We supply school workshops, makerspaces and small gift shops from a catalogue. We want an enclosed desktop laser engraver for wood, leather, card and coated cups, with an attachment for round work in the same box.

1. Volume: 4,000 sets a year. Build cost of the complete set: 260 dollars or less.
2. Laser: 5 W of light. Field 100 x 100 mm, speed up to 167 mm/s, position repeatable within 0.1 mm.
3. Flat work: from thin sheet up to 45 mm high, and also blocks up to 100 mm high and 120 x 110 mm across.
4. Round work, up to 1 kg: cups of 30 to 70 mm diameter and up to 120 mm long, and 24 mm wooden rods up to 400 mm long.
5. Some customers will fit a second laser head of 0.4 kg. The machine must carry it, and the user must be able to change heads with hand tools.
6. Supply: our stock adapter, 12 V and 5 A (60 W), with a 5.5 mm barrel plug. Jobs arrive by USB or memory card.
7. Size when set up for thin sheet: at most 250 mm wide, 300 mm deep and 220 mm high. The complete set weighs at most 4.5 kg, since teachers carry it from a cupboard.
8. Safety: users watch the job through a filter. Opening the cover stops the laser by two independent means. Laser safety is assessed to EN 60825-1 for flat and for round work. The enclosure is flame retardant to UL 94 V-0.
9. Smoke leaves through the customer's 50 mm hose.
10. Use is indoors, in fine dust and smoke. Wearing parts and optics must be replaceable with ordinary tools.

**Design reasoning**

**Getting the work under the beam**

Thin sheet, a 100 mm block, a cup and a 400 mm rod can't share a closed floor. A moving bed would need about 200 mm of depth for 100 mm of travel, and it would block the rod. So the work stands still, the floor has an opening of 140 x 131 mm, and the machine stands over the work.

The machine has two heights: 10 mm feet alone, or feet under 55 mm risers. The head slides 59 mm. On the feet the spot reaches from 0.5 mm below the table to 58.5 mm above it; on the risers, from 54.5 to 113.5 mm. One height would need about 114 mm of slide and a taller box.

A motor could drive that slide, but height is set once a job, so cost decides for a hand slide. It is a dovetail with a thumb screw. A swing-down gauge, 33.5 mm from pivot to tip, shows the focus, 6 mm under the nozzle.

A gas laser would need high voltage and more length, so I take a diode. It draws 4.3 V x 3 A = 13 W and gives 5 W of light, which leaves 8 W of heat. The diode is pressed into a brass barrel, and the barrel into an extruded aluminium heat sink with a 30 mm fan.

**A bridge hung under the roof**

Rails beside the work would narrow the opening, so the bridge runs under the roof. Travel is 105 mm, which leaves 2.5 mm beyond the field at each end. With a 35 mm carriage, the bridge ends stand 140 mm apart. Housing, cover and pivots bring the width to 223 mm.

Belts suit this speed better than screws. A 16-tooth GT2 pulley moves the belt 32 mm a turn, or 0.01 mm at 200 steps and sixteen microsteps. The motor's 0.14 N m on a 5.09 mm radius gives 27 N at stall; I count on 13 N running. With the 0.4 kg head I estimate 0.9 kg moving in Y. Stopping from 167 mm/s within 2 mm takes 0.9 x 0.167² / 0.004 = 6.3 N, plus bush drag.

One belt on one side would let the bridge skew. The short bushes at each end are only 21 mm apart between centres, so 0.01 mm of play becomes 0.07 mm at the other rod, 155 mm away. Two Y motors cost more and can fall out of step. One motor therefore turns a 5 mm cross shaft that pulls a belt on each side.

All rods are 6 mm. The head hangs 60 mm ahead of the X rods' middle, so that it can slide up past the carriage. That has a price. The rods are 25 mm apart, so the heavy head puts 3.9 x (0.5 + 60/25) = 11 N on the front rod and lifts the rear one with 7 N. Over 140 mm with free ends they bend 0.05 and 0.03 mm. At the lowest focus, 150 mm below, the spot moves 0.5 mm at mid-travel. Fully clamped ends would make it a quarter of that; set screws in 15 mm bores lie between. The error repeats, so lines bow rather than blur. Rods of 8 mm would cut it by two thirds, but need bushes 15 mm across and a heavier bridge. The model keeps 6 mm for now.

A 1.5 mm galvanised tray carries the Y rods, the Y motor and the cross shaft. Four pillars hold its rear and two ears hang its front from the roof, so no post stands beside the work. Its rod and bearing seats are reamed in line after bending, because the brake can't hold them true. The ball bushes are bonded in seats 0.05 mm oversize, since a press fit would pinch the balls.

The moving leads lie in two level loops, of 30 and 20 mm radius. Both ends of each loop are clipped, so the bend doesn't tighten at the stops.

**Keeping light and smoke inside**

At 4,000 a year a moulded housing pays. Its mould gives screw bosses, cover pivots and hatch frames that folded sheet would need as extra pieces. It is PC-ABS V0, with 2.4 mm walls and 0.8 degrees of draft. The liner, duct, hose flange and hatch covers are moulded in ABS V0.

The cover is 3 mm green polycarbonate rated V-0, bent hot at two corners, which saves a large mould. It chars under a cutting laser, so it is milled, and it is dried before bending. Acrylic would spare both, but it burns and misses V-0. The cover's weight asks for about 0.28 kg x 9.81 x 0.13 m = 0.36 N m. Two nested wave washers press each pivot with 80 N, which I estimate holds 0.75 N m.

A Hall switch near the cover's front cuts the laser's supply. A reed switch at its rear blocks the power signal separately.

A 60 mm fan draws smoke through a grille in the liner to the 50 mm hose. Air enters under the base and through the rear hatch covers, which liner and tray screen from the spot.

**Turning cups and rods**

A chuck would need jaws for every cup and taper. Two driven rollers take them all. Each is a 10 mm aluminium core in a rubber sleeve 13 mm across. The front roller moves, so the axes stand 34 to 78 mm apart. A 70 mm cup needs this: at 34 mm its top is 117 mm high, out of focus, and at 78 mm it is 93 mm high.

A 24 mm rod lies with its top at 63.3 mm, 1.7 mm under the base plate. It passes 0.5 mm over the right-hand bearing bosses to a loose tail support with four wheels. On the left the pulley flanges are in the way, so rods stick out to the right only.

For 167 mm/s at the sleeve, the rollers turn at 167 / 6.5 = 25.7 rad/s, or 1,470 degrees/s. A third motor of the same type drives both, one to one, through 20-tooth pulleys.

**How the pieces are made**

Carriage, left bridge end, head holder and heat sink are cut from extruded sections, so slides and ribs need no milling. Flat plates are laser-cut and small round pieces turned. Motors, belts, bushes, bearings, fans and switches are bought.

**Building and servicing**

The bridge is built on the bench and lowered into the tray. The Y rods go in through the tray's tabs, and only then is the right bridge end fixed, so the rods set its distance. The cross shaft drops into slots, and its left pulley is tightened last, with the bridge square. The gantry is screwed into the housing, the housing closes onto the base, and the leads are plugged through the hatches.

The protective window comes off with the nozzle. To change heads, the user takes out the stop screw behind the slide and lowers the head, with the machine on risers or tipped back.

**Against the brief**

- Volume and cost: not costed; the set must be priced against 260 dollars before release. Hand focus, one Y motor, a bent cover and shared motors serve the aim.
- Field and speed: met, 100 x 100 mm at 167 mm/s. Repeatability: to be tested. There are no encoders, so a lost step goes unseen.
- Laser power: 5 W at the diode, output to be tested. Lenses and window take a share, so if the buyer means 5 W at the work, it needs a stronger diode. The scatter of its press fit, and so its cooling, is a doubt; the fit's limits must be worked out.
- Flat work: met, 58.5 mm low and 113.5 mm raised, through 140 x 131 mm.
- Cups: met for size. Tops lie at 72 mm (30 mm cup) and 93 mm (70 mm cup), both in focus, and 120 mm goes into the 140 mm opening. At 1 kg and the widest gap a 70 mm cup bends a roller about 0.1 mm; grip and drive are to be tested. Rods: straight ones fit, with 1.7 mm to spare under the base plate but 0.5 mm over the bosses, so the bend allowed in the wood must be worked out. Also, the beam reaches only about 144 mm from either end, so the middle of a 400 mm rod is missed. I ask the buyer whether that reach is enough.
- Second head: drive force and changing met; straightness open. Lines may bow by up to 0.5 mm, as worked out above; unless the buyer can use that, the X rods must grow to 8 mm.
- Supply: the laser branch takes 1.4 A, or 17 W, and the exhaust fan 1.6 W. That leaves 41 W for motors and boards; to be tested. The barrel jack, USB and card slot are at the rear.
- Size: met, 223 x 266 x 195 mm over pivots, hose flange and power button. Mass: estimated at 3.5 kg, to be weighed.
- Cover switches: two channels, to be tested. EN 60825-1: missed. Under the base a gap of 10 mm stays open on the feet and 65 mm on the risers. Light can escape there, so I expect the worse result in round work. An opaque V-0 skirt must close the gap to the table at both heights, also round roller and rod, and the laser must stay off without it. It shuts an air inlet, so extraction must be tested with it on. Still to be worked out are its shape round the roller frame, which stands out beyond the base, and the switch that proves it in place. Only then can the assessment follow, filter included, whose blocking of 455 nm light isn't shown yet.
- V-0: not shown yet. Housing, liner, cover and key strip are V-0 grades, but the rating depends on thickness and must cover the thinnest walls, down to the key strip's 0.8 mm; the skirt must follow. Milling and drying may make the cover cost more than an acrylic one.
- Smoke: the hose fits; extraction is to be tested.
- Dust: to be tested. The moving parts have only bush wipers and bearing shields against it.
- Replaceable parts: met for the belts and the exhaust fan, though the housing must come off the base, and for the engraver's belts the gantry out of the housing. Met for the window, which is changed with its nozzle. Met for the head's own fan: soldered leads would take an iron, so it plugs into the head's board, and with the head off it comes out after four screws. Missed for the lenses by themselves: their cells are locked, and need a hollow key and setting on the live beam. A complete head, already set, is sold as their spare. Missed for the bonded ball bushes by themselves: carriage and bridge ends are sold with theirs in place. Missed too for the rollers' glued sleeves. Whether complete spares will do is for the buyer to answer; if not, the lens cells need fixed seats, and bushes and sleeves a fixing that comes apart.

**An open gap under the base**

The model below has no skirt yet. That holds up its release, and so do the pricing, the open proofs and tests, and the buyer's answers.

design.py (build123d, millimetres) builds the pieces and their assembly, and ends with product, the parts list, where each made piece names the folder of its shop programs. Its other words: bodies: what moves as one, the first standing still; joins: how the copies of a body hold; joints: a tree, each at 0 in the pose drawn; after: joints that move first; holds_by: the pair that keeps a setting, or hand, or load; stops: copies that meet at the end of a range; couples: gears, screws, belts and cables; cables: drawn only; order: each copy with the way it comes from, and how far; show: about six seconds of the product at work; comes_out: pulls right out; bends: pressed aside as the other moves; yearly: how many are made in a year; spec: the ratings, loads, sizes and flows of such a product; drives: what moves each axis; tools: tool points with their payload. Part 1 of 4:

FILE: design.py
"""Enclosed desktop diode laser engraver, 5 W, on risers over its rotary roller."""

import functools
import math

from build123d import *


BEARING_PRESS = 0.01  # by which a reamed seat is smaller than its bearing
GATE_RELIEF = (12, 7)  # centred on a plate's edge, it clears the gate's vestige of the moulding that lies there

# Legs and base plate
FOOT_H, RISER_H, RISER_D = 10, 55, 18
RISER_STUD, RISER_STUD_L, RISER_STUD_OUT, FOOT_STUD, ROD_EDGE = 5, 12, 4, 6, 0.4
RISER_TAP = 10  # threads for the stud, and for the foot or the next riser
RISER_X, RISER_YS = 66, (-124, 97)
RISER_AT = [(s * RISER_X, y) for y in RISER_YS for s in (-1, 1)]
BASE_Z, BASE_T = FOOT_H + RISER_H, 3
DECK = BASE_Z + BASE_T
BASE_HALF, BASE_FRONT, BASE_STEP, BASE_R, BASE_RIM = 110, -134, 48, 17, 0.5
OPENING_HALF, OPENING_FRONT, OPENING_REAR = 70, -111, 20
PAD_D, PAD_H = 20, 1.5
PAD_AT = [(s * x, y) for x, y in ((96, -122), (91, 106)) for s in (-1, 1)]
PILLAR_D, PILLAR_TAP = 8, 9
PILLAR_AT = [(s * 89.5, y) for y in (58, 84) for s in (-1, 1)]

# Housing
WALL, DRAFT = 2.4, 0.8
CORNER_X, CORNER_FRONT, CORNER_REAR, CORNER_STEP = 89, -110, 103, -67.5  # centres of the corner radii
CORNER_R = 15  # at the foot
TOP, KEY_DECK, BAND = 249, 244, 182
SIDE_OPEN, SIDE_OPEN_R = 25, 6
STRIP_T, STRIP_RIM, STRIP_END = 0.8, 2, -75
KEY_UNDER = 241
KEY_Y, KEY_PITCH, KEY_LIGHT = -99, 29, 6
KEY_XS = [(k - 1.5) * KEY_PITCH for k in range(4)]
KEY_PEG_X, KEY_PEG = 61, 3
BUTTON_AT, BUTTON_D, BUTTON_THREAD, BUTTON_TRAVEL = (80, -59.5), 19, 16, 1.5
ROOF_BOSS_X, ROOF_BOSS_Y, ROOF_BOSS_Z = 87, -88, 232
REAR_SCREW_X, REAR_SCREW_Z, REAR_HOLE = 45, 200, 3.6
HATCH_X, HATCH_Z, HATCH_SIZE, HATCH_RIM, HATCH_SEAT, HATCH_T = 62, 130, (42, 78), 2, 119.3, 2  # the leads are plugged through two rear hatches
HATCH_AT, HATCH_SCREW_Z = [(s * HATCH_X, HATCH_Z) for s in (-1, 1)], HATCH_SIZE[1] / 2 - HATCH_RIM
VENTS, VENT_PITCH, VENT_SIZE = (7, 2), (5.2, 30), (2.4, 26)  # air inlet in the hatch covers, where liner and tray screen it from the spot

# Visor
VISOR_T, VISOR_HALF, VISOR_FRONT, VISOR_R = 3, 107.5, -132, 15
VISOR_IN = VISOR_HALF - VISOR_T
VISOR_TOP, EAR_R, EAR_FOOT, EAR_HEAD, VISOR_HEEL_R = 203.5, 15.5, -29, -14.5, 14
PIVOT_Y, PIVOT_Z, VISOR_OPEN = 33.5, 205.5, 105
HEEL_RISE = 0.5  # of the sides' lower edges: the visor shuts on its front edge, and its heels swing clear of the base
CAP_D, CAP_FACE = 30, 7
PIVOT_D, PIVOT_THREAD, PIVOT_STUD, PIVOT_BOSS_D, RELIEF = 10, 5, 6, 26, 1.2
PIVOT_SPRING, PIVOT_WASHER_D, PIVOT_WASHER_T = dict(inner=23, outer=27.6, sheet=0.3, high=1.4), 28, 0.5
PIVOT_SPRINGS = 2  # nested on each pivot, they push with 80 N: twice the friction that the visor's weight asks
STOP_RADII, STOP_ARC, STOP_H = (11, 15), 35, 2.6  # the lug under the cap that stops the open visor
EAR_HUB_R, EAR_NOTCH_LOW = 10, 12  # the ear's notch for that lug
MAGNET_AT, MAGNET_HOLE, REED_X, REED_L = (33, 85), 6.1, -96, 16
REED_Z = MAGNET_AT[1] + REED_L / 2 - 1  # the magnet faces one end of the reed, where it pulls best
HALL_Y, HALL_Z, HALL_SIZE, HALL_RECESS = -103, 189, (4, 12, 2), 0.8  # in the band's left wall, near the visor's front; its chip is 3 below its middle
MAGNETS = [MAGNET_AT, (HALL_Y, HALL_Z - 1)]  # the front one stands 2 over the chip, so that the field falls as soon as the visor lifts

# Liner and air way
LINER_T, LINER_FRONT, LINER_REAR, LINER_HALF, LINER_R = 2, 27, 55, 88, 14
GRILLE_Z, GRILLE_D, GRILLE_SLOTS, GRILLE_PITCH, GRILLE_SLOT = 111, 54, 10, 5.2, 2.4
LINER_TAB_X, LINER_TAB_Y = 50, 62
FAN_BOSS = 9
FAN_Y = LINER_REAR + LINER_T + FAN_BOSS
EXHAUST_FAN = dict(side=60, depth=15, pitch=50, hole=4.3, bore=57, hub=29, arm=2.4)
DUCT_T, DUCT_END, DUCT_BORE = 2, 111.5, 52
SEAL_BORE, SEAL_T = 46, 5  # foam, drawn free; the rear wall squeezes it to 3.5
HOSE_D, HOSE_PAD, HOSE_END, HOSE_PLATE_D, HOSE_PLATE_T, HOSE_PCD = 50, 118.6, 132, 70, 2.5, 61  # for a 50 mm hose
HOSE_SCREW_AT = [(HOSE_PCD / 2 * math.cos(math.radians(a)), HOSE_PCD / 2 * math.sin(math.radians(a))) for a in (90, 210, 330)]

# Boards
BOARD_T = 1.6
MAIN_BOARD, MAIN_BOARD_Y, STANDOFF_H = (160, 54), 87.5, 5
MAIN_BOARD_HOLES = [(-76, -15), (76, -15), (-76, 22), (76, 22), (-31, 22), (31, 22)]
MAIN_BOARD_Z = DECK + STANDOFF_H
PORTS = {"DC jack": (63, 11, 12, 6.3), "USB-C": (-44, 13, 7, 1.7), "card": (44, 14, 14, -3), "roller": (-62, 16, 9, 3.6)}  # x, width, height, middle over the board
SOCKETS = {"laser": (-39, -18), "X motor": (-53.5, -18), "X switch": (-65, -18), "reed": (-75, -4), "Y switch": (-75, 7),
           "Y motor": (39, -18), "fan": (51, -18), "keys": (63.5, -18), "button": (75, -4), "Hall": (75, 7)}  # on the main board
KEY_BOARD, KEY_SOCKET = (132, 30), (29, -11.5)
DRIVER_BOARD, DRIVER_EARS = (22.8, 66), (27, 9.8)
DIODE_PADS, FAN_SOCKET = (0, -37, 2.5), (7, -8, 1)  # on the driver board: x, y and pitch
FAN_SOCKET_SIZE = (4, 4.25, 2.95)  # its plug pulls out upward once the fan is off

FIELD, FIELD_Y, OVERRUN = 100, -42, 2.5
BEAM_X, BEAM_Y = -8, -39
TRAVEL = FIELD / 2 + OVERRUN
FOCUS_DOWN, FOCUS_UP = 36, 23  # the spot goes 10.5 below the base: down to the table when the engraver stands on its feet

# Gantry
ROD_D, BUSH_D, BUSH_L, LONG_BUSH_L = 6, 12, 19, 35  # LM6UU and LM6LUU
BUSH_SEAT = BUSH_D + 0.05  # reamed, with room for the retaining compound
BRIDGE_BEHIND = 60  # from the beam to the middle of the X rods
BRIDGE_Y = BEAM_Y + BRIDGE_BEHIND
END_IN, END_W, END_L, END_LOW = TRAVEL + LONG_BUSH_L / 2, 15, 41, 184.5  # bridge ends
END_OUT = END_IN + END_W
Y_ROD_X, Y_ROD_Z = END_IN + END_W / 2, 192
Y_ROD_FRONT, Y_ROD_REAR = FIELD_Y + BRIDGE_BEHIND - TRAVEL - END_L / 2, FIELD_Y + BRIDGE_BEHIND + TRAVEL + END_L / 2
Y_ROD_SEAT, Y_ROD_WASHER = ROD_D + 0.02, (3.2, 9, 0.8)  # the rods pass through reamed seats in the tray's tabs
X_ROD_Y, X_ROD_Z = 12.5, 205
BELT_PITCH, BELT_W, BELT_BACK, BELT_LAND, BELT_TOOTH = 2, 6, 0.38, 0.25, 0.7  # GT2
PULLEY_TEETH, ROLLER_TEETH = 16, 20
PULLEY_R, ROLLER_PULLEY_R = PULLEY_TEETH * BELT_PITCH / math.tau, ROLLER_TEETH * BELT_PITCH / math.tau
PULLEY_FACE, PULLEY_HUB, PULLEY_FLANGE = 9, {PULLEY_TEETH: 6, ROLLER_TEETH: 7}, {PULLEY_TEETH: 13, ROLLER_TEETH: 16}
MOTOR_SIDE, MOTOR_L, MOTOR_PITCH, MOTOR_PILOT, MOTOR_TAP = 42.3, 20, 31, 22, 4.5  # NEMA 17
MOTOR_FRONT, MOTOR_REAR, SHAFT_D, SHAFT_L, SHAFT_FLAT = 5, 6, 5, 24, 2
SET_SCREW_L, ROD_TAP, IDLER_RACE, NUT_H = 4, 8, 5, 2.4
MOTOR_HOLES = [(a * MOTOR_PITCH / 2, b * MOTOR_PITCH / 2) for a in (-1, 1) for b in (-1, 1)]
X_BELT_TEETH, Y_BELT_TEETH, DRIVE_BELT_TEETH, X_IDLER_X = 170, 180, 65, 78.5
X_MOTOR_X = X_IDLER_X - (X_BELT_TEETH - PULLEY_TEETH) * BELT_PITCH / 2
X_MOTOR_Z, SHELF_T, SHELF_W, TENSION, POCKET_R, POCKET_Z = 225, 2.5, 40, 2, 7.4, 204.8
TOE_Z, TOE_T, TOE_LOW, TOE_SHORT = 190.5, 2, 185, 6.5  # its hanging fin shades the Y home switch
SHAFT_POCKET_W, SHAFT_POCKET_Z = 6.4, X_MOTOR_Z - SHAFT_L - 0.5
CLAMP_L, CLAMP_H, CLAMP_SLOT, CLAMP_BOSS, CLAMP_SCREWS = 20, 7.8, 6.3, 5.5, (6, 5.6)
CLAMP_OFF, CLAMP_SEAT = CLAMP_SCREWS[1] - PULLEY_R, X_ROD_Z + BUSH_D / 2 + 1.5
X_BELT_Z = CLAMP_SEAT + CLAMP_SLOT - BELT_W / 2
IDLER_PLATE_Z = X_BELT_Z + PULLEY_FACE / 2 + NUT_H  # the X idler hangs from this plate, which slides to tighten the belt and roofs it over
IDLER_PLATE_LEFT, IDLER_PLATE_HALF, IDLER_PLATE_SCREW_Y = -30, 15, 14.5
CHANNEL_W, CHANNEL_Z = 16, 207.5  # in the right end, for that idler
Y_BELT_X, Y_BELT_Z = END_OUT + CLAMP_SLOT - BELT_W / 2, 202
CROSS_Y, DRIVE_BELT_X, Y_MOTOR_Y, Y_MOTOR_X = 99, 65, 92, 51
Y_IDLER_Y = CROSS_Y - (Y_BELT_TEETH - PULLEY_TEETH) * BELT_PITCH / 2
Y_MOTOR_Z = Y_BELT_Z - math.sqrt(((DRIVE_BELT_TEETH - PULLEY_TEETH) * BELT_PITCH / 2) ** 2 - (CROSS_Y - Y_MOTOR_Y) ** 2)
BEARING = dict(bore=5, race=6.6, shield=8.4, outer=10, width=4, flange=11.6, flange_t=0.8)  # MF105
BEARING_SEAT, SHAFT_WAY = BEARING["outer"] - BEARING_PRESS, SHAFT_D + 0.4  # the cross shaft drops into its seats through slots
E_CLIP, CROSS_FLAT_L = dict(groove=3.2, outer=7, t=0.6), 6  # DIN 6799
SWITCH_W, SWITCH_YS, SWITCH_T, SWITCH_SLOT, SWITCH_PITCH = 13.4, (-3.5, 12.5), 6, (5, 6.5), 8  # slotted optical switch, about its holes
SWITCH_BEAM, SWITCH_AHEAD = 10.5, 2  # a flag cuts its beam 2 ahead of the hard stop, and at the stop is still 2.5 clear of the slot's floor
X_SWITCH_Z, Y_SWITCH_X = 215.5, -59
FLAG_D, FLAG_L, FLAG_HOLE = 3, 10, (3.05, 4)  # a pin in the holder shades the X home switch
CARRIAGE_FRONT, CARRIAGE_LOW, CARRIAGE_HIGH, CARRIAGE_WEB = 20, 188.5, 220, 3
CARRIAGE_CORE, CORE_Z, CARRIAGE_NOTCH = 9, X_ROD_Z - 1, 2.5
HOLDER_SCREWS = [(s * x, z) for x, z in ((11, 193), (6, 216.5)) for s in (-1, 1)]

# Tray
SHEET_T, BEND_R = 1.5, 1.2
TRAY_Z, TRAY_HALF, TRAY_SIDE_TOP, TRAY_SIDE_LOW, TRAY_SIDE_REAR = BAND, 96.7, 211, 186, 107.5
TRAY_TOP = TRAY_Z + SHEET_T
WINDOW_HALF, WINDOW_REAR = 69.5, 54.5
ROD_TAB_TOP, EAR_W, LIP_IN, GUSSET = 198, 18, 81.5, (34, 14)
TRAY_REAR, TRAY_REAR_XS, TRAY_REAR_TOP, BELT_NOTCH = 112.2, (-67.5, 59), 206, 88
GROMMET_D, GROMMET_BORE, GROMMET_AT = 20, 15, (14, 96)  # the leads' plugs pass through it
BRACKET_HALF, BRACKET_LOW, BRACKET_FOOT = 20.5, 132, 33
BRACKET_SCREWS = [(41, Y_MOTOR_Y + s * 12) for s in (-1, 1)]
TIE_Z, TIE_SPAN, TIE_W, TIE_T = 200, 11, 2.5, 1  # a tie holds the leads on the rear flange, clear of the cross shaft

# Ways of the leads. Each axis has a level loop that is clipped at both ends and rolls at a steady radius.
LEAD_D, MOTOR_LEAD_D, SWITCH_WIRE_D, LOOM_D = 3.5, 3, 1.6, 7  # the loom is those three leads in a braided sleeve
CLIP_T, CLIP_W, CLIP_REACH = 0.8, 7, 4.5
LOOP_STRAIGHT = TRAVEL + CLIP_W + 1  # both straight runs of a loop together: its half circle stays clear of the clips at either stop
LOOM_FIXED, LOOM_MOVING, LOOM_SPACER = (56, BRIDGE_Y), (-4, 2), 10  # the Y loop's ends: on a lip of the tray, and on the bridge; radius 30
LOOM_SEAT = IDLER_PLATE_Z + SHEET_T + LOOM_SPACER
LEAD_FIXED, LEAD_SCREW_Y, LEAD_SPACER = (0, 10), 37.2, 6  # the X loop's ends: on the bridge at the middle of the travel, and on the holder's top; radius 20
ROOF_CLIP_AT, CROSS_CLIP_AT, WALL_CLIP_Z = [(72, 70), (72, -10)], [(x, -70) for x in (48, -8, -62)], 202  # for the housing's own leads
CLINCH_HOLE, M3_HOLE = 4.2, 3.4
COUNTERSINK = {2: (2.4, 4.5), 3: (3.4, 6.8), 5: (5.5, 11.2)}  # thread: hole and mouth, for ISO 10642

# Laser module, about the beam
SINK_HALF, SINK_FRONT, SINK_BACK_HALF, SINK_BACK, SINK_CHAMFER = 16, 12.5, 14, 29, 2
SINK_LOW, SINK_HIGH, SINK_STEP = 115, 188, 1
DOVETAIL_NECK, DOVETAIL_HALF, DOVETAIL_END, DOVETAIL_PLAY = 6.5, 8.5, 34.3, 0.15
BARREL_D, BARREL_LOW, BARREL_HIGH, NOSE_THREAD, NOSE_LOW, NOSE_RELIEF = 14, 114, 140, 12, 108, 1.5
SINK_CORE, SINK_SEAT = 13.2, BARREL_HIGH + 1 - SINK_LOW  # the extruded bore, and how deep it is bored
DIODE_D, DIODE_Z, LENS_D, LENS_Z = 9, 131, 6, 113  # the lens, f 20, brings the parallel beam to the spot
COLLIMATOR_D, COLLIMATOR_Z = 5, 125.7  # f 4.5: it makes the beam 3.5 wide
CELL_THREAD, CELL_L, CELL_LIP, CELL_TAP = 9, 6, 0.8, 19.5  # each lens comes in a cell M9 x 0.5, which a hollow key turns on the live beam
WINDOW_SEAT = 5  # over the nozzle's tip
NOZZLE_TOP_D, NOZZLE_TIP_D, NOZZLE_TIP, NOZZLE_BORE = 24.5, 13, 96.5, 4
SPOT_Z = 90.5
DRIVER_Y, SINK_ROOM = 23.4, 27
MODULE_FAN, MODULE_FAN_Y = dict(side=30, depth=10, pitch=24, hole=3.2, bore=27.6, hub=16, arm=1.8), 2.5
MODULE_FAN_HOLES = [(a * MODULE_FAN["pitch"] / 2, MODULE_FAN_Y + b * MODULE_FAN["pitch"] / 2) for a in (-1, 1) for b in (-1, 1)]
FAN_TAP, GUARD_T, GUARD_Z = 6, 1, SINK_HIGH + MODULE_FAN["depth"]
HOLDER_LOW, HOLDER_BACK = 124, BRIDGE_BEHIND - CARRIAGE_FRONT
FOCUS_STOP_Z, FOCUS_STOP_D = 165.5, 5.5  # the head of an M3 cap screw
HAND_SCREW_Y, HAND_SCREW_Z, HAND_SCREW_L, HAND_HEAD_D, HAND_HEAD_H = 32.5, 143, 8, 8, 5
LEVER_X, LEVER_Z, LEVER_T, LEVER_PIVOT = 11, 124, 1.5, 3
LEVER_L = LEVER_Z - SPOT_Z
LEVER_PIN, LEVER_PIN_DROP, LEVER_MAGNET_AT = 2, 4.5, (10, 151)
LEVER_TAP, LEVER_PIN_HOLE, LEVER_MAGNET_HOLE = 4, (2.05, 3.5), (4.1, 1.6)  # holes as diameter and depth
LEVER_SPRING_GAP = 0.7  # for a DIN 137 washer

# Rotary roller
FRAME_IN, PLATE_T, PROFILE = 117, 4, 20
FRAME_OUT = FRAME_IN + PLATE_T
MEMBER_YS, MEMBER_Z = (-159, 37), 10.5
PLATE_LOW_TOP, PLATE_HIGH_TOP, PLATE_ARCH = 32, 47, 3
ROLLER_D, ROLLER_YS, ROLLER_Z, ROLLER_BOSS_R, ROLLER_END = 13, (-56, -22), 44, 6, 107  # long work on the rollers passes 0.5 over the bosses
ROLLER_CORE_D = 10  # under its rubber sleeve
ROLLER_BEARING = dict(bore=5, race=6, shield=7.2, outer=8, width=2.5, flange=9.2, flange_t=0.6)  # MF85
ROLLER_SEAT, ROLLER_SEAT_L, FLANGE_RECESS = ROLLER_BEARING["outer"] - BEARING_PRESS, ROLLER_BEARING["width"] - ROLLER_BEARING["flange_t"], 9.6
BLOCK_T, BLOCK_HALF, BLOCK_LOW, BLOCK_KNOB_Y = 6, 10, 15, -5.5
GUIDE_W, GUIDE_L, GUIDE_FROM, GUIDE_SINK = 5, 25, -2.5, 2  # a DIN 6885 key in each block runs in the plate's slot
SLOT_Z, SLOT_W = 22.5, 5.3
PLATE_SLOTS = [(-141, -117), (-105, ROLLER_YS[0] + GUIDE_FROM + GUIDE_L - SLOT_W / 2)]
TENSIONER_SLOT = (PLATE_SLOTS[0][0] - 2.5, PLATE_SLOTS[0][1])  # the left plate's first slot is longer, for the flats of the stud
RETAINER_DROP, RETAINER_HOLE = 8.5, 2.5
END_PLAY = 0.4  # of each roller, so that the frame can't squeeze its bearings
ROLLER_BELT_X, ROLLER_MOTOR_AT, FIXED_IDLER_AT, TENSIONER_Y = -106, (8, 22.5), (-28, 27), -137
ROLLER_IDLER_D, BACK_IDLER_D, ROLLER_RACE = 17, 12, 6.6
KNOB_D, KNOB_H, KNOB_COLLAR_D, KNOB_COLLAR_H, KNOB_L = 14.5, 9, 10, 4, 9.5
WORK_Y = sum(ROLLER_YS) / 2
GLASS_R, GLASS_L, GLASS_X = 23, 104, -57

# Tail support, about its middle plane
STAND_XS, STAND_HALF, STAND_T = (131, 188), 34, 4
POST_X, POST_HALF, POST_TOP, POST_SLOT, POST_SLOT_W, TENON_HALF = 180.5, 15, 79, (13, 73), 4.4, 6
POST_SCREW_Y, POST_TAP = 11, 7
YOKE_X, YOKE_T, YOKE_LOW, YOKE_TIP, YOKE_TIP_R = 172.5, 4, 9, (34, 40.5), 7.5
SLIDER_H, SLIDER_LIP, STAND_KNOB_Z = 18, 2.5, 21
YOKE_SCREWS = [(s * 9, 15) for s in (-1, 1)]
YOKE_HOLES = [(12, 31.5), (21.5, 36), (32, 41)]
WHEEL_D, WHEEL_W, WHEEL_RACE, WHEEL_SPACER = 22.5, 10, 8, 5
AXLE_L = 2 * WHEEL_W + WHEEL_SPACER + YOKE_T

LOW = (Align.CENTER, Align.CENTER, Align.MIN)
HIGH = (Align.CENTER, Align.CENTER, Align.MAX)
X, Y, Z = Vector(1, 0, 0), Vector(0, 1, 0), Vector(0, 0, 1)


def facing(point, way, across=None):
    """A place at point whose z points along way."""
    return Plane(point, across or (Y if abs(way.X) > 0.5 else X), way).location


def rear_plane(y):
    """A sketch plane at y, with x and z as its axes; it faces the front."""
    return Plane.XZ.offset(-y)


def turned(points):
    """Revolves a half section of (radius, z) points about z."""
    with BuildSketch(Plane.XZ) as section:
        Polygon(*points, align=None)
    return revolve(section.sketch, Axis.Z, mode=Mode.PRIVATE)


THREAD_PITCH = {1.6: 0.35, 2: 0.4, 2.5: 0.45, 3: 0.5, 4: 0.7, 5: 0.8, 9: 0.5, 12: 1}


def drill_depth(d, depth):
    """How deep the tap drill goes for a thread of that depth."""
    return round(depth + 3 * THREAD_PITCH[d], 1)


def tapped_hole(d, depth):
    """A blind thread that goes down from z = 0, with its tap drill's hole and point."""
    core, deep = (d - THREAD_PITCH[d]) / 2, drill_depth(d, depth)
    return turned([(0, 0), (d / 2, 0), (d / 2, -depth), (core, -depth), (core, -deep), (0, -deep - 0.6 * core)])


def drilled_hole(d, depth):
    """A blind hole that goes down from z = 0 and ends in the drill's point."""
    return turned([(0, 0), (d / 2, 0), (d / 2, -depth), (0, -depth - 0.3 * d)])


def countersunk(d, depth):
    hole, mouth = (size / 2 for size in COUNTERSINK[d])
    return turned([(0, 0), (mouth, 0), (hole, hole - mouth), (hole, -depth), (0, -depth)])


def corner_r(z):
    """The housing's corner radius at a height: it shrinks with the draft."""
    return CORNER_R - (z - DECK) * math.tan(math.radians(DRAFT))


def housing_plan(z, inset=0.0, front=CORNER_FRONT):
    r = corner_r(z) - inset
    with BuildSketch(Plane.XY.offset(z)) as plan:
        with Locations((0, (front + CORNER_REAR) / 2)):
            RectangleRounded(2 * (CORNER_X + r), CORNER_REAR - front + 2 * r, r)
    return plan.sketch


# ---------------------------------------------------------------- housing, visor, base


def housing_step(top, inset, front, edge):
    with BuildPart() as step:
        extrude(housing_plan(DECK, inset, front), amount=top - DECK, taper=DRAFT)
        fillet(step.edges().group_by(Axis.Z)[-1], edge)
    return step.part


@functools.cache
def housing_room():
    """The hollow of the housing."""
    with BuildPart() as room:
        add(housing_step(KEY_UNDER, WALL, CORNER_FRONT, 0.8))
        add(housing_step(TOP - WALL, WALL, CORNER_STEP, 0.8))
    return room.part


def side_opening():
    """All that lies under the band and ahead of the side walls."""
    foot = SIDE_OPEN + (BAND - DECK) * math.tan(math.radians(DRAFT))
    with BuildSketch(Plane.YZ) as opening:
        Polygon((2 * BASE_FRONT, DECK), (foot, DECK), (SIDE_OPEN, BAND), (2 * BASE_FRONT, BAND), align=None)
        fillet(opening.vertices().group_by(Axis.Y)[-1].sort_by(Axis.X)[-1], SIDE_OPEN_R)
    return extrude(opening.sketch, amount=2 * BASE_HALF, both=True, mode=Mode.PRIVATE)


def strip_outline(play=0.0):
    """The key strip; its rear edge follows the raised top."""
    r = corner_r(KEY_DECK)
    with BuildSketch() as strip:
        add(housing_plan(KEY_DECK, STRIP_RIM - play).moved(Pos(0, 0, -KEY_DECK)))
        with Locations((0, STRIP_END + play)):
            Rectangle(2 * BASE_HALF, 2 * BASE_HALF, align=(Align.CENTER, Align.MIN), mode=Mode.SUBTRACT)
        with Locations((0, CORNER_STEP - r - 0.5 + play)):
            RectangleRounded(2 * (CORNER_X + r + 0.5 - play), BASE_HALF, r + 0.5 - play, align=(Align.CENTER, Align.MIN), mode=Mode.SUBTRACT)
    return strip.sketch


def grille(d, count, pitch, width):
    """Upright slots that fill a circle."""
    with BuildSketch() as slots:
        for k in range(count):
            x = (k - (count - 1) / 2) * pitch
            with Locations((x, 0)):
                SlotOverall(round(2 * math.sqrt((d / 2) ** 2 - (abs(x) + width / 4) ** 2)), width, rotation=90)
    return slots.sketch


HATCH_SCREW_AT = [(x, z + s * HATCH_SCREW_Z) for x, z in HATCH_AT for s in (-1, 1)]


def hatch_outline():
    with BuildSketch() as outline:
        RectangleRounded(*(size + 2 * HATCH_RIM for size in HATCH_SIZE), 3 + HATCH_RIM)
    return outline.sketch


def hatch_opening():
    """A lug for an insert reaches in at the top and at the bottom."""
    with BuildSketch() as opening:
        RectangleRounded(*HATCH_SIZE, 3)
        with Locations((0, -HATCH_SCREW_Z), (0, HATCH_SCREW_Z)):
            Circle(2 * HATCH_RIM + 0.2, mode=Mode.SUBTRACT)
        fillet([v for v in opening.vertices() if abs(v.X) < 3 * HATCH_RIM and abs(v.Y) > HATCH_SIZE[1] / 2 - 0.01], 1.5)
    return opening.sketch


def rear_openings():
    """Sockets, exhaust and screw holes in the rear wall"""
    with BuildSketch(rear_plane(HATCH_SEAT)) as openings:
        for x, width, height, rise in PORTS.values():
            with Locations((x, MAIN_BOARD_Z + BOARD_T + rise)):
                RectangleRounded(width, height, 1.5)
        with Locations((0, GRILLE_Z)):
            add(grille(HOSE_D - 3, 7, 6.6, 4.4))
            with Locations(*HOSE_SCREW_AT):
                Circle(2)
        with Locations(*HATCH_SCREW_AT):
            Circle(2)
        with Locations((-REAR_SCREW_X, REAR_SCREW_Z), (REAR_SCREW_X, REAR_SCREW_Z)):
            Circle(REAR_HOLE / 2)
    return extrude(openings.sketch, amount=8, mode=Mode.PRIVATE)


def polar(r, angle):
    return r * math.cos(math.radians(angle)), r * math.sin(math.radians(angle))


def stop_lug():
    """As y and z. The upright face of the ear's notch meets it when the visor is open"""
    face, (inner, outer) = 90 - VISOR_OPEN, STOP_RADII
    with BuildSketch() as lug:
        Circle(outer)
        Circle(inner, mode=Mode.SUBTRACT)
        Polygon((0, 0), polar(2 * outer, face - STOP_ARC), polar(2 * outer, face), align=None, mode=Mode.INTERSECT)
    return Pos(PIVOT_Y, PIVOT_Z) * lug.sketch


def rear_pad():
    """A pad on the inside of the rear wall that runs up to the roof; the tray's rear flange lies against it."""
    low, proud = REAR_SCREW_Z - 5, TRAY_REAR + 0.1
    with BuildPart() as pad:
        with BuildSketch(Plane.XY.offset(low)):
            with Locations((0, proud)):
                Rectangle(8, CORNER_REAR + corner_r(low) - WALL - proud + 0.3, align=(Align.CENTER, Align.MIN))
        extrude(amount=TOP - WALL + 0.3 - low, taper=-0.5)
    return pad.part


REAR_SEAT = CORNER_REAR + round(corner_r(REAR_SCREW_Z) + 0.4, 1)
LEAN = math.radians(DRAFT)
HALL_SEAT = facing((WALL - HALL_RECESS - CORNER_X - corner_r(HALL_Z), HALL_Y, HALL_Z), Vector(math.cos(LEAN), 0, -math.sin(LEAN)))


@functools.cache
def make_housing():
    wall_x = CORNER_X + corner_r(PIVOT_Z) - WALL / 2
    with BuildPart() as pivot:  # ring and boss that the visor turns on
        with BuildSketch(Plane.YZ.offset(wall_x)):
            with Locations((PIVOT_Y, PIVOT_Z)):
                Circle(PIVOT_BOSS_D / 2)
                Circle(STOP_RADII[0], mode=Mode.SUBTRACT)
                Circle(PIVOT_D / 2 + 2)
            add(stop_lug())
        extrude(amount=VISOR_IN - wall_x)
        extrude(Plane.YZ.offset(VISOR_IN) * stop_lug(), amount=STOP_H, dir=X, taper=0.5)
    with BuildPart() as housing:
        add(housing_step(KEY_DECK, 0, CORNER_FRONT, 1))
        add(housing_step(TOP, 0, CORNER_STEP, 1.5))
        add(housing_room(), mode=Mode.SUBTRACT)
        add(side_opening(), mode=Mode.SUBTRACT)
        add(pivot.part)
        add(mirror(pivot.part, Plane.YZ, mode=Mode.PRIVATE))
        with BuildSketch(Plane.YZ):  # for the brass inserts
            with Locations((PIVOT_Y, PIVOT_Z)):
                Circle((PIVOT_THREAD + 1) / 2)
        extrude(amount=BASE_HALF, both=True, mode=Mode.SUBTRACT)
        with BuildSketch(Plane.XY.offset(KEY_DECK - STRIP_T)):  # recess for the key strip
            add(strip_outline(0.2))
        extrude(amount=STRIP_T, mode=Mode.SUBTRACT)
        with BuildSketch(Plane.XY.offset(KEY_UNDER)):  # light for the keys
            with Locations(*[(x, KEY_Y) for x in KEY_XS]):
                Circle(KEY_LIGHT / 2)
        extrude(amount=KEY_DECK - KEY_UNDER, mode=Mode.SUBTRACT)
        with Locations((-KEY_PEG_X, KEY_Y, KEY_UNDER), (KEY_PEG_X, KEY_Y + 5, KEY_UNDER)):
            Cylinder(KEY_PEG / 2, 2, align=HIGH)
        with Locations((*BUTTON_AT, TOP)):
            Hole(BUTTON_THREAD / 2 + 0.1, WALL)
        with BuildSketch(Plane.XY.offset(ROOF_BOSS_Z)):  # bosses for the tray
            with Locations((-ROOF_BOSS_X, ROOF_BOSS_Y), (ROOF_BOSS_X, ROOF_BOSS_Y)):
                Circle(3)
        extrude(amount=KEY_UNDER - ROOF_BOSS_Z, taper=-1)
        with Locations((-ROOF_BOSS_X, ROOF_BOSS_Y, ROOF_BOSS_Z), (ROOF_BOSS_X, ROOF_BOSS_Y, ROOF_BOSS_Z)):
            Cylinder(1.15, KEY_UNDER - ROOF_BOSS_Z, align=LOW, mode=Mode.SUBTRACT)
        with Locations((-REAR_SCREW_X, 0), (REAR_SCREW_X, 0)):
            add(rear_pad())
        with BuildSketch(rear_plane(REAR_SEAT)):  # seats for the rear screws
            with Locations((-REAR_SCREW_X, REAR_SCREW_Z), (REAR_SCREW_X, REAR_SCREW_Z)):
                Circle(4)
        extrude(amount=1)
        with BuildSketch(rear_plane(HOSE_PAD)):  # seat for the hose flange
            with Locations((0, GRILLE_Z)):
                Circle(HOSE_PLATE_D / 2)
                Circle(HOSE_D / 2, mode=Mode.SUBTRACT)
        extrude(amount=2.2)
        with BuildSketch(rear_plane(HATCH_SEAT)):  # frames for the hatch covers
            with Locations(*HATCH_AT):
                add(hatch_outline())
        extrude(amount=3.3)
        with BuildSketch(rear_plane(HATCH_SEAT)):
            with Locations(*HATCH_AT):
                add(hatch_opening())
        extrude(amount=6, taper=1, mode=Mode.SUBTRACT)
        add(rear_openings(), mode=Mode.SUBTRACT)
        with BuildSketch(Plane(HALL_SEAT)):  # recess for the Hall switch, open downward
            with Locations((0, HALL_SIZE[1] / 2 + 0.2)):
                Trapezoid(HALL_SIZE[0] + 0.8, HALL_SIZE[1] + 2, 89, align=(Align.CENTER, Align.MAX))
        extrude(amount=WALL, mode=Mode.SUBTRACT)
    return housing.part


def make_hatch_cover():
    with BuildPart() as cover:
        with BuildSketch():
            add(hatch_outline())
            with GridLocations(*VENT_PITCH, *VENTS):
                SlotOverall(VENT_SIZE[1], VENT_SIZE[0], rotation=90, mode=Mode.SUBTRACT)
            with Locations((0, -HATCH_SCREW_Z), (0, HATCH_SCREW_Z)):
                Circle(M3_HOLE / 2, mode=Mode.SUBTRACT)
        extrude(amount=HATCH_T)
        with BuildSketch():  # two ribs centre it in the hatch
            with GridLocations(HATCH_SIZE[0] - 1.8, 0, 2, 1):
                SlotOverall(HATCH_SIZE[1] - 8, 1.2, rotation=90)
        extrude(amount=-1.5)
    return cover.part


def make_key_strip():
    with BuildPart() as strip:
        extrude(strip_outline(), amount=STRIP_T)
    return strip.part


def visor_side():
    """The visor seen from the side, as y and z, from the start of its corner to the rear."""
    rear, top = PIVOT_Y + EAR_R, PIVOT_Z + EAR_R
    flank = EAR_NOTCH_LOW / math.tan(math.radians(VISOR_OPEN + STOP_ARC + 3 - 90))
    with BuildSketch() as side:
        Polygon((VISOR_FRONT + VISOR_R, DECK), (rear, DECK + HEEL_RISE), (rear, top), (EAR_HEAD, top), (EAR_FOOT, VISOR_TOP), (VISOR_FRONT + VISOR_R, VISOR_TOP), align=None)
        for (y, z), r in (((rear, DECK + HEEL_RISE), VISOR_HEEL_R), ((EAR_HEAD, top), 4), ((EAR_FOOT, VISOR_TOP), 4)):
            fillet(side.vertices().sort_by_distance((y, z, 0))[0], r)
        with Locations((PIVOT_Y, PIVOT_Z)):  # the notch for the stop lug lies under the cap
            Polygon((0, 0), (flank, -EAR_NOTCH_LOW), (EAR_R, -EAR_NOTCH_LOW), (EAR_R, EAR_R), (0, EAR_R), align=None, mode=Mode.SUBTRACT)
            Circle(EAR_HUB_R)
        fillet([v for v in side.vertices() if abs(math.dist((v.X, v.Y), (PIVOT_Y, PIVOT_Z)) - EAR_HUB_R) < 0.01 and abs(v.Y - PIVOT_Z) > 1], 1)
        for y in (rear, PIVOT_Y + flank):  # the inner corner leaves room for the milling cutter
            fillet(side.vertices().sort_by_distance((y, PIVOT_Z - EAR_NOTCH_LOW, 0))[0], 1)
        with Locations((PIVOT_Y, PIVOT_Z)):
            Circle(PIVOT_D / 2 + 0.1, mode=Mode.SUBTRACT)
    return side.sketch


def make_visor():
    with BuildPart() as visor:
        with BuildSketch(Plane.XY.offset(DECK)):
            with Locations((0, VISOR_FRONT)):
                RectangleRounded(2 * VISOR_HALF, 4 * VISOR_R, VISOR_R, align=(Align.CENTER, Align.MIN))
            with Locations((0, VISOR_FRONT + VISOR_T)):
                RectangleRounded(2 * VISOR_IN, 4 * VISOR_R, VISOR_R - VISOR_T, align=(Align.CENTER, Align.MIN), mode=Mode.SUBTRACT)
            with Locations((0, VISOR_FRONT + VISOR_R)):
                Rectangle(2 * BASE_HALF, BASE_HALF, align=(Align.CENTER, Align.MIN), mode=Mode.SUBTRACT)
        extrude(amount=VISOR_TOP - DECK)
        for x in (VISOR_IN, -VISOR_HALF):
            extrude(Plane.YZ.offset(x) * visor_side(), amount=VISOR_T, dir=X)
        with Locations(*[facing((-VISOR_HALF, *at), X) for at in MAGNETS]):  # magnets for the visor's two switches
            Cylinder(MAGNET_HOLE / 2, VISOR_T, align=LOW, mode=Mode.SUBTRACT)
    return visor.part


def cap_profile():
    """Stud, journal for the visor, spigot and seat for the wave spring, and the head; the boss lies at z = 0."""
    r, journal, stud, spigot = CAP_D / 2, PIVOT_D / 2 - 0.03, PIVOT_THREAD / 2, PIVOT_SPRING["inner"] / 2 - 0.2
    step, seat = (VISOR_T + PIVOT_WASHER_T + gap for gap in (0.6, PIVOT_SPRING["high"] + (PIVOT_SPRINGS - 1) * PIVOT_SPRING["sheet"]))
    return [(stud - 0.5, -PIVOT_STUD), (stud, 0.5 - PIVOT_STUD), (stud, 0), (journal - 0.3, 0), (journal, 0.3), (journal, step), (spigot, step), (spigot, seat),
            (r, seat), (r, CAP_FACE - 0.5), (r - 0.5, CAP_FACE)]


def solid_of(profile):
    """The solid of a turned profile of (radius, z) points."""
    return turned([(0, profile[0][1]), *profile, (0, profile[-1][1])])


def thread_relief(d, start, width):
    core = d / 2 - 0.7 * THREAD_PITCH[d]
    return turned([(core, start), (d / 2, start), (d / 2, start + width), (core, start + width)])


def make_pivot_cap():
    with BuildPart() as cap:
        add(solid_of(cap_profile()))
        add(thread_relief(PIVOT_THREAD, -RELIEF, RELIEF), mode=Mode.SUBTRACT)
    return cap.part


def washer_outline():
    with BuildSketch() as washer:
        Circle(PIVOT_WASHER_D / 2)
        Circle(PIVOT_D / 2 + 0.15, mode=Mode.SUBTRACT)
    return washer.sketch


def make_pivot_washer():  # it spreads the wave spring's push over the ear
    with BuildPart() as washer:
        extrude(washer_outline(), amount=PIVOT_WASHER_T)
    return washer.part


def base_outline():
    with BuildSketch() as outline:
        Polygon((-BASE_HALF, BASE_FRONT), (BASE_HALF, BASE_FRONT), (BASE_HALF, BASE_STEP), (-BASE_HALF, BASE_STEP), align=None)
        fillet(outline.vertices().group_by(Axis.Y)[0], BASE_R)
        fillet(outline.vertices().group_by(Axis.Y)[-1], 1.5)
        add(housing_plan(DECK, -BASE_RIM).moved(Pos(0, 0, -DECK)))
        with Locations((0, (OPENING_FRONT + OPENING_REAR) / 2)):
            RectangleRounded(2 * OPENING_HALF, OPENING_REAR - OPENING_FRONT, 2, mode=Mode.SUBTRACT)
        with Locations((0, CORNER_REAR + CORNER_R + BASE_RIM)):
            RectangleRounded(*GATE_RELIEF, 1, mode=Mode.SUBTRACT)
    return outline.sketch


STANDOFF_AT = [(x, MAIN_BOARD_Y + y) for x, y in MAIN_BOARD_HOLES]
LINER_SCREW_AT = [(s * LINER_TAB_X, LINER_TAB_Y) for s in (-1, 1)]


def make_base():
    with BuildPart() as base:
        extrude(base_outline(), amount=BASE_T)
        with Locations(*[(x, y, BASE_T) for x, y in RISER_AT]):
            Hole(RISER_STUD / 2)
        with Locations(*[(x, y, BASE_T) for x, y in STANDOFF_AT + LINER_SCREW_AT]):
            Hole(1.5)
        with Locations(*[facing((x, y, 0), -Z) for x, y in PILLAR_AT]):
            add(countersunk(3, BASE_T), mode=Mode.SUBTRACT)
    return base.part


def tapped_rod(d, length, thread, depth):
    with BuildPart() as rod:
        Cylinder(d / 2, length, align=LOW)
        chamfer(rod.edges().filter_by(GeomType.CIRCLE), ROD_EDGE)
        with Locations(facing((0, 0, 0), -Z), (0, 0, length)):
            add(tapped_hole(thread, depth), mode=Mode.SUBTRACT)
    return rod.part


def make_riser():
    return tapped_rod(RISER_D, RISER_H, RISER_STUD, RISER_TAP)


def make_pillar():
    return tapped_rod(PILLAR_D, TRAY_Z - DECK, 3, PILLAR_TAP)


# ---------------------------------------------------------------- liner and air way


def liner_front(offset=0.0, reach=BASE_HALF):
    """The plan of all that lies ahead of the liner's face, or of a face that much behind it."""
    lean = (LINER_REAR - LINER_FRONT) * math.tan(math.radians(3))
    half = [(reach, 0), (reach, LINER_FRONT + offset), (LINER_HALF + offset, LINER_FRONT + offset), (LINER_HALF + offset - lean, LINER_REAR + offset)]
    with BuildSketch() as plan:
        Polygon(*half, *[(-x, y) for x, y in half[::-1]], align=None)
        fillet(plan.vertices().group_by(Axis.Y)[-1], LINER_R + offset)
        fillet([v for v in plan.vertices() if abs(v.Y - LINER_FRONT - offset) < 0.01 and abs(v.X) < reach - 1], LINER_T + 0.6 - offset)
    return plan.sketch


FAN_HOLES = [(a * EXHAUST_FAN["pitch"] / 2, b * EXHAUST_FAN["pitch"] / 2) for a in (-1, 1) for b in (-1, 1)]


def make_liner():
    back, top = LINER_REAR + LINER_T, TRAY_Z - 0.3
    edge = [CORNER_X + corner_r(z) - WALL - 0.3 for z in (DECK, top)]
    with BuildPart() as liner:
        extrude(Plane.XY.offset(DECK) * liner_front(LINER_T), amount=top - DECK)
        extrude(Plane.XY.offset(DECK) * liner_front(), amount=top - DECK, mode=Mode.SUBTRACT)
        with BuildSketch(rear_plane(back)):  # its rim follows the housing, and is drafted toward the front
            Polygon((-edge[0] - 0.2, DECK), (edge[0] + 0.2, DECK), (edge[1] + 0.2, top), (-edge[1] - 0.2, top), align=None)
        extrude(amount=back - LINER_FRONT, taper=0.5, mode=Mode.INTERSECT)
        with BuildSketch(rear_plane(back)):  # collar up to the fan
            with Locations((0, GRILLE_Z)):
                Circle(EXHAUST_FAN["bore"] / 2 + 1.4)
        extrude(amount=-FAN_BOSS, taper=1)
        with BuildSketch(rear_plane(back)):
            with Locations((0, GRILLE_Z)):
                Circle(EXHAUST_FAN["bore"] / 2 - 0.2)
        extrude(amount=-FAN_BOSS, taper=-1, mode=Mode.SUBTRACT)
        with BuildSketch(rear_plane(back)):  # bosses for the fan
            with Locations(*[(x, GRILLE_Z + z) for x, z in FAN_HOLES]):
                Circle(3.6)
        extrude(amount=-FAN_BOSS, taper=1)
        with Locations(*[facing((x, FAN_Y, GRILLE_Z + z), Y) for x, z in FAN_HOLES]):
            Hole(1.4, FAN_BOSS)
        with BuildSketch(rear_plane(back)):  # feet with open slots
            with Locations(*[(x, DECK + LINER_T / 2) for x, y in LINER_SCREW_AT]):
                Rectangle(12, LINER_T)
        extrude(amount=-2 * (LINER_TAB_Y - back), taper=0.5)
        with BuildSketch(Plane.XY.offset(DECK)):
            with Locations(*LINER_SCREW_AT):
                Circle(1.7)
                Trapezoid(3.8, 6, 88, rotation=180, align=(Align.CENTER, Align.MAX))
        extrude(amount=LINER_T, mode=Mode.SUBTRACT)
        with BuildSketch(rear_plane(back)):
            with Locations((0, GRILLE_Z)):
                add(grille(GRILLE_D, GRILLE_SLOTS, GRILLE_PITCH, GRILLE_SLOT))
        extrude(amount=LINER_T, mode=Mode.SUBTRACT)
    return liner.part


DUCT_L = DUCT_END - FAN_Y - EXHAUST_FAN["depth"]
DUCT_MOUTH = Pos(0, 0, DUCT_L) * Rot(DRAFT, 0, 0)  # it leans with the rear wall


def make_duct():
    inlet, outlet = EXHAUST_FAN["bore"] / 2 - 2, DUCT_BORE / 2
    with BuildPart() as duct:
        with BuildSketch():
            RectangleRounded(EXHAUST_FAN["side"], EXHAUST_FAN["side"], 4)
            Circle(inlet, mode=Mode.SUBTRACT)
            with Locations(*FAN_HOLES):
                Circle(1.95, mode=Mode.SUBTRACT)
            with Locations((EXHAUST_FAN["side"] / 3, -EXHAUST_FAN["side"] / 2)):  # a notch marks the top
                Circle(1.2, mode=Mode.SUBTRACT)
        extrude(amount=DUCT_T)
        add(turned([(inlet, DUCT_T), (inlet + DUCT_T, DUCT_T), (outlet + DUCT_T, DUCT_L + 1), (SEAL_BORE / 2, DUCT_L + 1), (SEAL_BORE / 2, DUCT_L - DUCT_T), (outlet, DUCT_L - DUCT_T)]))
        split(bisect_by=Plane(DUCT_MOUTH), keep=Keep.BOTTOM)
    return duct.part


def make_hose_flange():
    r, tall = HOSE_D / 2, HOSE_END - HOSE_PAD
    with BuildPart() as flange:
        add(turned([(r - 1.8, 0), (HOSE_PLATE_D / 2, 0), (HOSE_PLATE_D / 2, HOSE_PLATE_T), (r + 0.8, HOSE_PLATE_T), (r, HOSE_PLATE_T + 0.8), (r - 0.2, tall - 0.6), (r - 0.7, tall), (r - 2.1, tall)]))
        with Locations(*[(x, -z, HOSE_PLATE_T) for x, z in HOSE_SCREW_AT]):
            Hole(1.8)
    return flange.part


# ---------------------------------------------------------------- boards


def make_main_board():
    with BuildPart() as board:
        with BuildSketch():
            RectangleRounded(*MAIN_BOARD, 2)
            with Locations(*MAIN_BOARD_HOLES):
                Circle(1.6, mode=Mode.SUBTRACT)
        extrude(amount=BOARD_T)
    return board.part


KEY_BOARD_HOLES = [(-KEY_PEG_X, 0), (KEY_PEG_X, -5)]

def make_key_board():
    with BuildPart() as board:
        with BuildSketch():
            RectangleRounded(*KEY_BOARD, 2)
            with Locations(*KEY_BOARD_HOLES):
                Circle(1.6, mode=Mode.SUBTRACT)
        extrude(amount=BOARD_T)
    return board.part


def driver_outline():
    """The driver board hangs in the heat sink's slots by its ears, which begin at y = 0."""
    half, ear = DRIVER_BOARD[0] / 2, DRIVER_EARS[0] / 2
    low = DRIVER_EARS[1] - DRIVER_BOARD[1]
    with BuildSketch() as outline:
        Polygon((-half, low), (half, low), (half, 0), (ear, 0), (ear, DRIVER_EARS[1]), (-ear, DRIVER_EARS[1]), (-ear, 0), (-half, 0), align=None)
        with Locations((-half, -0.8), (half, -0.8)):  # reliefs for the router
            Circle(0.8, mode=Mode.SUBTRACT)
    return outline.sketch


def make_driver_board():
    with BuildPart() as board:
        extrude(driver_outline(), amount=BOARD_T)
    return board.part


# ---------------------------------------------------------------- gantry

BEND_OUT = BEND_R + SHEET_T
TRAY_FRONT_EDGE, TRAY_REAR_EDGE = Y_ROD_FRONT + BEND_R, Y_ROD_REAR - BEND_R  # where the rod tabs begin to bend
Y_SWITCH_Y = Y_ROD_REAR - SWITCH_AHEAD + SWITCH_BEAM
Y_SWITCH_AT = [(Y_SWITCH_X + s * SWITCH_PITCH / 2, Y_SWITCH_Y) for s in (-1, 1)]


def clip_reach(d):
    """From a P-clip's screw to the middle of what it holds."""
    return CLIP_REACH + CLIP_T + d / 2


LOOM_SCREW_AT = (LOOM_FIXED[0] + clip_reach(LOOM_D), LOOM_FIXED[1])
PLATE_CLIP_SCREWS = [(LOOM_MOVING[0] - clip_reach(LOOM_D), LOOM_MOVING[1]), (LEAD_FIXED[0], LEAD_FIXED[1] - clip_reach(LEAD_D))]


def bend(at, along, out, up, length):
    """A quarter bend. at: where it begins, on the sheet's outer side; it runs along, leaves toward out and turns toward up."""
    centre = Vector(at) + up * BEND_OUT
    with BuildSketch(Plane(centre, out, out.cross(up))) as section:
        Circle(BEND_OUT)
        Circle(BEND_R, mode=Mode.SUBTRACT)
        Rectangle(BEND_OUT, BEND_OUT, align=(Align.MIN, Align.MAX), mode=Mode.INTERSECT)
    return extrude(section.sketch, amount=length, dir=along, mode=Mode.PRIVATE)


def tray_floor():
    side, (left, right), rear = TRAY_HALF - BEND_OUT, TRAY_REAR_XS, TRAY_REAR - BEND_OUT
    with BuildSketch() as floor:
        Polygon((WINDOW_HALF, TRAY_FRONT_EDGE), (side, TRAY_FRONT_EDGE), (side, TRAY_REAR_EDGE), (WINDOW_HALF, TRAY_REAR_EDGE), (WINDOW_HALF, BELT_NOTCH), (right, BELT_NOTCH), (right, rear),
                (left, rear), (left, BELT_NOTCH), (-WINDOW_HALF, BELT_NOTCH), (-WINDOW_HALF, TRAY_REAR_EDGE), (-side, TRAY_REAR_EDGE), (-side, TRAY_FRONT_EDGE),
                (-WINDOW_HALF, TRAY_FRONT_EDGE), (-WINDOW_HALF, WINDOW_REAR), (WINDOW_HALF, WINDOW_REAR), align=None)
        fillet([v for v in floor.vertices() if v.Y == BELT_NOTCH and v.X < 0], 0.8)
        fillet([v for v in floor.vertices() if v.Y == BELT_NOTCH and v.X == WINDOW_HALF], 0.8)
        fillet([v for v in floor.vertices() if v.Y == BELT_NOTCH and v.X == right], 3)
        fillet([v for v in floor.vertices() if v.Y == WINDOW_REAR], 2)
        with Locations((0, WINDOW_REAR)):
            RectangleRounded(*GATE_RELIEF, 1, mode=Mode.SUBTRACT)
        with Locations(*PILLAR_AT, *BRACKET_SCREWS):
            Circle(1.7, mode=Mode.SUBTRACT)
        with Locations(GROMMET_AT):
            Circle(GROMMET_D / 2, mode=Mode.SUBTRACT)
    return floor.sketch


def tray_side():
    """A side flange as y and z, with the ear that reaches up to the roof."""
    root, front, ear, top = TRAY_Z + BEND_OUT, ROOF_BOSS_Y - EAR_W / 2, ROOF_BOSS_Y + EAR_W / 2, ROOF_BOSS_Z - BEND_OUT
    with BuildSketch() as side:
        Polygon((TRAY_FRONT_EDGE, root), (TRAY_REAR_EDGE, root), (TRAY_REAR_EDGE, TRAY_SIDE_LOW), (TRAY_SIDE_REAR, TRAY_SIDE_LOW + 4), (TRAY_SIDE_REAR, TRAY_SIDE_TOP),
                (ear + GUSSET[0], TRAY_SIDE_TOP), (ear, TRAY_SIDE_TOP + GUSSET[1]), (ear, top), (front, top), (front, TRAY_SIDE_TOP - 8), (ear, TRAY_SIDE_LOW), (TRAY_FRONT_EDGE, TRAY_SIDE_LOW), align=None)
        fillet([v for v in side.vertices() if v.Y == TRAY_SIDE_TOP or v.X == TRAY_SIDE_REAR], 3)
        with Locations((Y_IDLER_Y, Y_BELT_Z)):
            SlotCenterToCenter(2 * TENSION, 3.4, mode=Mode.SUBTRACT)
        with Locations((CROSS_Y, TRAY_SIDE_TOP)):  # the cross shaft's way in, with its lead-in
            Rectangle(SHAFT_WAY, TRAY_SIDE_TOP - Y_BELT_Z, align=(Align.CENTER, Align.MAX), mode=Mode.SUBTRACT)
            Trapezoid(SHAFT_WAY + 2, 1, 45, rotation=180, align=(Align.CENTER, Align.MIN), mode=Mode.SUBTRACT)
    return side.sketch


def loom_ear():
    """As y and z: it rises from the right flange to the lip that holds the loom."""
    with BuildSketch() as ear:
        with Locations((LOOM_FIXED[1], TRAY_SIDE_TOP)):
            Rectangle(EAR_W, LOOM_SEAT - BEND_OUT - TRAY_SIDE_TOP, align=(Align.CENTER, Align.MIN))
    return ear.sketch


def loom_lip():
    with BuildSketch() as lip:
        with Locations(LOOM_FIXED):
            Rectangle(TRAY_HALF - BEND_OUT - LOOM_FIXED[0], EAR_W, align=(Align.MIN, Align.CENTER))
        fillet(lip.vertices().group_by(Axis.X)[0], 3)
    return lip.sketch


def rod_tab():
    """As x and z, on the right."""
    with BuildSketch() as tab:
        with Locations((WINDOW_HALF, TRAY_Z + BEND_OUT)):
            Rectangle(END_OUT - WINDOW_HALF, ROD_TAB_TOP - TRAY_Z - BEND_OUT, align=(Align.MIN, Align.MIN))
        fillet(tab.vertices().group_by(Axis.Y)[-1], 2)
    return tab.sketch


def tray_lip():
    """As x and y, on the right."""
    with BuildSketch() as lip:
        with Locations((LIP_IN, ROOF_BOSS_Y)):
            Rectangle(TRAY_HALF - BEND_OUT - LIP_IN, EAR_W, align=(Align.MIN, Align.CENTER))
        fillet(lip.vertices().group_by(Axis.X)[0], 2)
        with Locations((ROOF_BOSS_X, ROOF_BOSS_Y)):
            Circle(1.9, mode=Mode.SUBTRACT)
    return lip.sketch


def tray_rear():
    """The rear flange as x and z."""
    with BuildSketch() as rear:
        with Locations((TRAY_REAR_XS[0], TRAY_Z + BEND_OUT)):
            Rectangle(TRAY_REAR_XS[1] - TRAY_REAR_XS[0], TRAY_REAR_TOP - TRAY_Z - BEND_OUT, align=(Align.MIN, Align.MIN))
        fillet(rear.vertices().group_by(Axis.Y)[-1], 2)
        with Locations((-REAR_SCREW_X, REAR_SCREW_Z), (REAR_SCREW_X, REAR_SCREW_Z)):
            Circle(CLINCH_HOLE / 2, mode=Mode.SUBTRACT)
        with Locations(*[(GROMMET_AT[0] + s * TIE_SPAN / 2, TIE_Z) for s in (-1, 1)]):
            Circle(TIE_W / 2 + 0.55, mode=Mode.SUBTRACT)
    return rear.sketch


def make_tray():
    with BuildPart() as right:
        add(bend((TRAY_HALF - BEND_OUT, TRAY_FRONT_EDGE, TRAY_Z), Y, X, Z, TRAY_REAR_EDGE - TRAY_FRONT_EDGE))
        extrude(Plane.YZ.offset(TRAY_HALF) * tray_side(), amount=SHEET_T, dir=-X)
        add(bend((TRAY_HALF, ROOF_BOSS_Y - EAR_W / 2, ROOF_BOSS_Z - BEND_OUT), Y, Z, -X, EAR_W))
        extrude(Plane.XY.offset(ROOF_BOSS_Z) * tray_lip(), amount=SHEET_T, dir=-Z)
        for edge, face, out in ((TRAY_FRONT_EDGE, Y_ROD_FRONT, -Y), (TRAY_REAR_EDGE, Y_ROD_REAR, Y)):
            add(bend((WINDOW_HALF, edge, TRAY_Z), X, out, Z, END_OUT - WINDOW_HALF))
            extrude(rear_plane(face) * rod_tab(), amount=SHEET_T, dir=out)
            with Locations(facing((Y_ROD_X, face, Y_ROD_Z), -out)):
                Hole(Y_ROD_SEAT / 2, SHEET_T)
        with Locations(facing((TRAY_HALF, CROSS_Y, Y_BELT_Z), X)):
            Hole(BEARING_SEAT / 2, SHEET_T)
    with BuildPart() as tray:
        extrude(Plane.XY.offset(TRAY_Z) * tray_floor(), amount=SHEET_T, dir=Z)
        add(right.part)
        add(mirror(right.part, Plane.YZ, mode=Mode.PRIVATE))
        add(bend((TRAY_REAR_XS[0], TRAY_REAR - BEND_OUT, TRAY_Z), X, Y, Z, TRAY_REAR_XS[1] - TRAY_REAR_XS[0]))
        extrude(rear_plane(TRAY_REAR) * tray_rear(), amount=SHEET_T, dir=-Y)
        extrude(Plane.YZ.offset(TRAY_HALF) * loom_ear(), amount=SHEET_T, dir=-X)
        add(bend((TRAY_HALF, LOOM_FIXED[1] - EAR_W / 2, LOOM_SEAT - BEND_OUT), Y, Z, -X, EAR_W))
        extrude(Plane.XY.offset(LOOM_SEAT) * loom_lip(), amount=SHEET_T, dir=-Z)
        with Locations((*LOOM_SCREW_AT, LOOM_SEAT), *[(x, y, TRAY_TOP) for x, y in Y_SWITCH_AT]):
            Hole(1.5, SHEET_T)
    return tray.part


def bracket_web():
    """The Y motor's seat as y and z; the slots tighten its belt."""
    with BuildSketch() as web:
        with Locations((Y_MOTOR_Y, BRACKET_LOW)):
            Rectangle(2 * BRACKET_HALF, TRAY_Z - BEND_OUT - BRACKET_LOW, align=(Align.CENTER, Align.MIN))
        fillet(web.vertices().group_by(Axis.Y)[0], 3)
        with Locations((Y_MOTOR_Y, round(Y_MOTOR_Z, 1))):
            SlotCenterToCenter(TENSION, MOTOR_PILOT + 0.4, rotation=90, mode=Mode.SUBTRACT)
            with Locations(*MOTOR_HOLES):
                SlotCenterToCenter(TENSION, 3.4, rotation=90, mode=Mode.SUBTRACT)
    return web.sketch


def bracket_foot():
    with BuildSketch() as foot:
        with Locations((BRACKET_FOOT, Y_MOTOR_Y)):
            Rectangle(Y_MOTOR_X - BEND_R - BRACKET_FOOT, 2 * BRACKET_HALF, align=(Align.MIN, Align.CENTER))
        fillet(foot.vertices().group_by(Axis.X)[0], 3)
        with Locations(*BRACKET_SCREWS):
            Circle(CLINCH_HOLE / 2, mode=Mode.SUBTRACT)
    return foot.sketch


def make_motor_bracket():
    with BuildPart() as bracket:
        extrude(Plane.YZ.offset(Y_MOTOR_X) * bracket_web(), amount=SHEET_T, dir=X)
        add(bend((Y_MOTOR_X + SHEET_T, Y_MOTOR_Y - BRACKET_HALF, TRAY_Z - BEND_OUT), Y, Z, -X, 2 * BRACKET_HALF))
        extrude(Plane.XY.offset(TRAY_Z) * bracket_foot(), amount=SHEET_T, dir=-Z)
    return bracket.part


TOE_W = END_IN + Y_SWITCH_X + TOE_T / 2


def end_section(side):
    """The extruded section of a bridge end as x and z; the left one (side -1) has the motor's shelf and a toe."""
    with BuildSketch() as section:
        with Locations((side * Y_ROD_X, END_LOW)):
            Rectangle(END_W, (IDLER_PLATE_Z if side > 0 else X_MOTOR_Z) - END_LOW, align=(Align.CENTER, Align.MIN))
        if side < 0:
            with Locations((X_MOTOR_X, X_MOTOR_Z)):
                Rectangle(SHELF_W, SHELF_T, align=(Align.CENTER, Align.MAX))
            with Locations((-END_IN, TOE_Z)):
                Rectangle(TOE_W, TOE_T, align=(Align.MIN, Align.MIN))
            with Locations((Y_SWITCH_X, TOE_LOW)):
                Rectangle(TOE_T, TOE_Z - TOE_LOW, align=(Align.CENTER, Align.MIN))
    return section.sketch


CLAMP_TAP, IDLER_PLATE_TAP, SWITCH_TAP, HOLDER_TAP, LEAD_TAP = 5.5, 7.5, 5, 6, 10.5
IDLER_PLATE_SCREWS = [(Y_ROD_X, s * IDLER_PLATE_SCREW_Y) for s in (-1, 1)]
